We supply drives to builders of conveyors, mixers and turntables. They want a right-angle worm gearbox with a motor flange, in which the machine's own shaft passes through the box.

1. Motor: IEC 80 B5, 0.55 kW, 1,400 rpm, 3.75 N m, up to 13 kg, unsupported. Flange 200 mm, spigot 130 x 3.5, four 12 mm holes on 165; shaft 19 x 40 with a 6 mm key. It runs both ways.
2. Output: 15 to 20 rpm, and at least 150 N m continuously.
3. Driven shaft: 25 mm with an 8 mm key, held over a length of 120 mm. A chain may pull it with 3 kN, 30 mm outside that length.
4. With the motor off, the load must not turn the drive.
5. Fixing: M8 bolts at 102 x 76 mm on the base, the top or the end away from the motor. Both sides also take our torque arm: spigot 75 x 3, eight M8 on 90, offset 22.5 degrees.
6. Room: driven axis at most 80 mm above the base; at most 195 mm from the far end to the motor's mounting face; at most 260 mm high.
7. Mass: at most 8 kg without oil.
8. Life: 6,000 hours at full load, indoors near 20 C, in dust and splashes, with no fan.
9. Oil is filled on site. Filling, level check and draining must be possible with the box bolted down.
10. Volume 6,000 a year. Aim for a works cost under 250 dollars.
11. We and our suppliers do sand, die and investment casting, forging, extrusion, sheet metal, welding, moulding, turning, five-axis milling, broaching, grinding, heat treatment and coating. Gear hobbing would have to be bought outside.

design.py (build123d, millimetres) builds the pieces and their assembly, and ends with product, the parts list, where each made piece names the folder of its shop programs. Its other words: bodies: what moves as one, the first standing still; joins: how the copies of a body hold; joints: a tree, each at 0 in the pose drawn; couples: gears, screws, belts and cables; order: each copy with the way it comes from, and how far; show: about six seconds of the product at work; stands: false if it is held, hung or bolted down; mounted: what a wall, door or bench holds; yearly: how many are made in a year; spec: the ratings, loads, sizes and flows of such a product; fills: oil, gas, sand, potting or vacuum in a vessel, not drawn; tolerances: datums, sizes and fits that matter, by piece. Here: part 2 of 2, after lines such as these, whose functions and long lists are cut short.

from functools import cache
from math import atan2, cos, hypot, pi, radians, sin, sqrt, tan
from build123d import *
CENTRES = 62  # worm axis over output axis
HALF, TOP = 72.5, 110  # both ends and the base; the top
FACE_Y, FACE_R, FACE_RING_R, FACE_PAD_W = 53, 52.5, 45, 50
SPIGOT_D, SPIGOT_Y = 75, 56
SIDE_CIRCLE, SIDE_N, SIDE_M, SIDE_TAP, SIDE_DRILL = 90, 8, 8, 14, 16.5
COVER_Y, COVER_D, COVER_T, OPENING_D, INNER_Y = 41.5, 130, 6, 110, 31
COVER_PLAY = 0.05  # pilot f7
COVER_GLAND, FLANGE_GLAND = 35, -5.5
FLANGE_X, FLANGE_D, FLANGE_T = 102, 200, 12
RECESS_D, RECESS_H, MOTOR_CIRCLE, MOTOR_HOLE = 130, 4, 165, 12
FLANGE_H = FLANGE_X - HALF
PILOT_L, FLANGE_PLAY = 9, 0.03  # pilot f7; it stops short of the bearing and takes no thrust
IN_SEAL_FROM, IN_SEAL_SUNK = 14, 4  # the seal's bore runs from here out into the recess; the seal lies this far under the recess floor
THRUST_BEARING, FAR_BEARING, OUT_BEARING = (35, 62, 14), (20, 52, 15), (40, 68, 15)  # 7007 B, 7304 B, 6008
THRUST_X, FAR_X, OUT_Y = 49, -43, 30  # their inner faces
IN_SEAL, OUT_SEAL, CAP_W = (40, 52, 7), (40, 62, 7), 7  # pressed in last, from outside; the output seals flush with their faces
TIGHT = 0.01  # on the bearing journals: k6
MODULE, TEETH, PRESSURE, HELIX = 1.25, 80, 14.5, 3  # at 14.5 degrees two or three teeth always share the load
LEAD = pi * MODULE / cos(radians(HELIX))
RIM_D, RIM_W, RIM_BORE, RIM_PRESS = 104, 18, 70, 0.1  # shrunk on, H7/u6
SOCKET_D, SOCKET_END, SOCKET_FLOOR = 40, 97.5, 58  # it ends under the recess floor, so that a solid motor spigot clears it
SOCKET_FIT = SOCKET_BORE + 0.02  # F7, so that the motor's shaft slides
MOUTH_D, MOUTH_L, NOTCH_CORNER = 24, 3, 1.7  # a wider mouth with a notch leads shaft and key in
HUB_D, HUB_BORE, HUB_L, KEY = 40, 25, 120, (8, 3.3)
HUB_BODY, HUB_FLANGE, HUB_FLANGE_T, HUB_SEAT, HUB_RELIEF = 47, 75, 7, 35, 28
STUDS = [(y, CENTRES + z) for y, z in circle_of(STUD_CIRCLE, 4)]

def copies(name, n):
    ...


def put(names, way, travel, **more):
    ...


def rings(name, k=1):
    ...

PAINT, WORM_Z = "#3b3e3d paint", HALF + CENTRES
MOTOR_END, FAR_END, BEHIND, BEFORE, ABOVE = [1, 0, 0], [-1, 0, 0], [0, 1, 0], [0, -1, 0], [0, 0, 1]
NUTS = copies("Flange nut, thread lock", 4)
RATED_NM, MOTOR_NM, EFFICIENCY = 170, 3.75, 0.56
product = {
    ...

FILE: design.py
    "joints": [
        {"name": "input", "type": "hinge", "on": "housing", "moves": "worm", "at": [0, 0, WORM_Z], "axis": MOTOR_END},
        {"name": "output", "type": "hinge", "on": "housing", "moves": "wheel", "at": [0, 0, HALF], "axis": BEFORE},
    ],
    "couples": [{"follows": "output", "drive": "input", "ratio": 1 / TEETH, "between": ["Wheel rim-1", "Worm shaft-1"]}],
    "order": [
        {"put": ["Housing-1"]},
        put("Shim ring-1", BEHIND, 100),
        {"group": "wheel", "steps": [
            {"put": ["Output hub-1"]}, put("Rim key-1", ABOVE, 15), put("Wheel rim-1", BEHIND, 75),
            put(rings("Output bearing"), BEFORE, 35), put(rings("Output bearing", 2), BEHIND, 35)]},
        put("@wheel", BEHIND, 115),
        {"group": "cover", "steps": [{"put": ["Side cover-1"]}, put("Shim ring-2", BEFORE, 20), put("Cover O-ring-1", BEFORE, 12)]},
        put("@cover", BEHIND, 35),
        put(copies("Cover screw, thread lock", SIDE_N), BEHIND, 30),
        {"group": "worm", "steps": [{"put": ["Worm shaft-1"]}, put(rings("Motor-end bearing"), FAR_END, 135)]},
        put("@worm", MOTOR_END, 145, lead=LEAD, at=[0, 0, WORM_Z]),
        put(rings("Far bearing"), FAR_END, 35),
        put("Lock nut-1", FAR_END, 20),
        put("End cap-1", FAR_END, 12),
        put(copies("Flange stud, thread lock", 4), MOTOR_END, 45),
        # the nuts are laid behind the ears, started while the flange is still 6 off its seat, and tightened with an open-jaw torque wrench
        {"group": "flange", "steps": [{"put": ["Motor flange-1"]}, put("Flange O-ring-1", FAR_END, 10),
                                      *[put(nut, BEHIND if y > 0 else BEFORE, 90) for nut, (y, _) in zip(NUTS, STUDS)]]},
        put("@flange", MOTOR_END, 42),
        put("Input seal-1", MOTOR_END, 19),
        put("Output seal-1", BEFORE, 15),
        put("Output seal-2", BEHIND, 15),
        put("Drain plug-1", MOTOR_END, 55),
        put("Level plug-1", BEHIND, 35),
        put("Sealing ring-1", ABOVE, 20),
        put("Breather-1", ABOVE, 30),
        put("Rating plate-1", ABOVE, 20),
    ],
    "show": [{"move": {"input": TEETH * 90}, "seconds": 6, "steady": True}],
    "fills": [{"in": "Housing-1", "of": "polyglycol gear oil", "litres": 0.38}],
    "tolerances": {
        "Housing": {"features": [*[{"at": [x, 0, CENTRES], "d": bearing[1], "size": "H7", "position": 0.04} for x, bearing in ((THRUST_X + 7, THRUST_BEARING), (FAR_X - 7, FAR_BEARING))],
                                 {"at": [OUT_BEARING[1] / 2, -OUT_Y - 7, 0], "size": "H7", "position": 0.04}, {"at": [OUT_SEAL[1] / 2, -FACE_Y, 0], "size": "H8"},
                                 {"at": [OPENING_D / 2, COVER_GLAND, 0], "size": "H8", "position": 0.04}, {"at": [SPIGOT_D / 2, -FACE_Y - 1, 0], "size": "h8"}]},
        "Side cover": {"features": [{"at": [OUT_BEARING[1] / 2, 0, OUT_Y + 7], "size": "H7", "position": 0.03}, {"at": [OUT_SEAL[1] / 2, 0, FACE_Y], "size": "H8"},
                                    {"at": [(OPENING_D - COVER_PLAY) / 2, 0, COVER_Y - 2], "size": "js7"}, {"at": [SPIGOT_D / 2, 0, FACE_Y + 1], "size": "h8"}]},
        "Motor flange": {"features": [{"at": [RECESS_D / 2, 0, FLANGE_H - RECESS_H / 2], "size": "H8", "position": 0.04},
                                      {"at": [(THRUST_BEARING[1] - FLANGE_PLAY) / 2, 0, -1.5], "size": "h7"}, {"at": [IN_SEAL[1] / 2, 0, IN_SEAL_FROM + 7], "size": "H8"}]},
        "Worm shaft": {"features": [{"at": [-SOCKET_FIT / 2, 0, SOCKET_END - 20], "size": "H7"},
                                    *[{"at": [-(bearing[0] + TIGHT) / 2, 0, z], "size": "js6"} for z, bearing in ((THRUST_X + 7, THRUST_BEARING), (FAR_X - 7, FAR_BEARING))]]},
        "Output hub": {"features": [{"at": [(RIM_BORE + RIM_PRESS) / 2, 0, 0], "size": "js6", "position": 0.02},
                                    *[{"at": [-d / 2, 0, way * (HUB_L - HUB_SEAT) / 2], "size": band} for d, band in ((HUB_BORE, "H7"), (HUB_D + TIGHT, "js6")) for way in (-1, 1)]]},
        "Wheel rim": {"features": [{"at": [RIM_BORE / 2, 0, 0], "size": "H7"}]},
    },
    "stands": False,
    "mounted": ["Housing-1"],
    "spec": {
        "size": [HALF + FLANGE_X, FLANGE_D, WORM_Z + FLANGE_D / 2],
        "grams": 7200,
        "rpm": 1400,
        "celsius": [-10, 90],  # from a cold start to the oil's heat at full load
        "mates": [["Motor flange-1", "IEC 80 B5 input"], ["Worm shaft-1", "keyed hub 19", [SOCKET_END - MOUTH_L, 0, WORM_Z], MOTOR_END], ["Output hub-1", "keyed hub 25"]],
        "work": [{"drive": "input", "by": "motor", "out": "output", "travel": 360 / TEETH, "newtons": round(MOTOR_NM * TEETH * EFFICIENCY) * 1000, "rated": MOTOR_NM * 1000}],
        "loads": [{"joint": "output", "newton_metres": RATED_NM}, {"on": "Output hub-1", "newtons": 5000, "way": [0, 0, -1], "at": [0, -HUB_L / 2 - 30, HALF]},
                  {"on": "Motor flange-1", "newtons": 130, "way": [0, 0, -1], "at": [FLANGE_X + 130, 0, WORM_Z]}],  # a sprocket's pull, and the motor's weight
    },
}
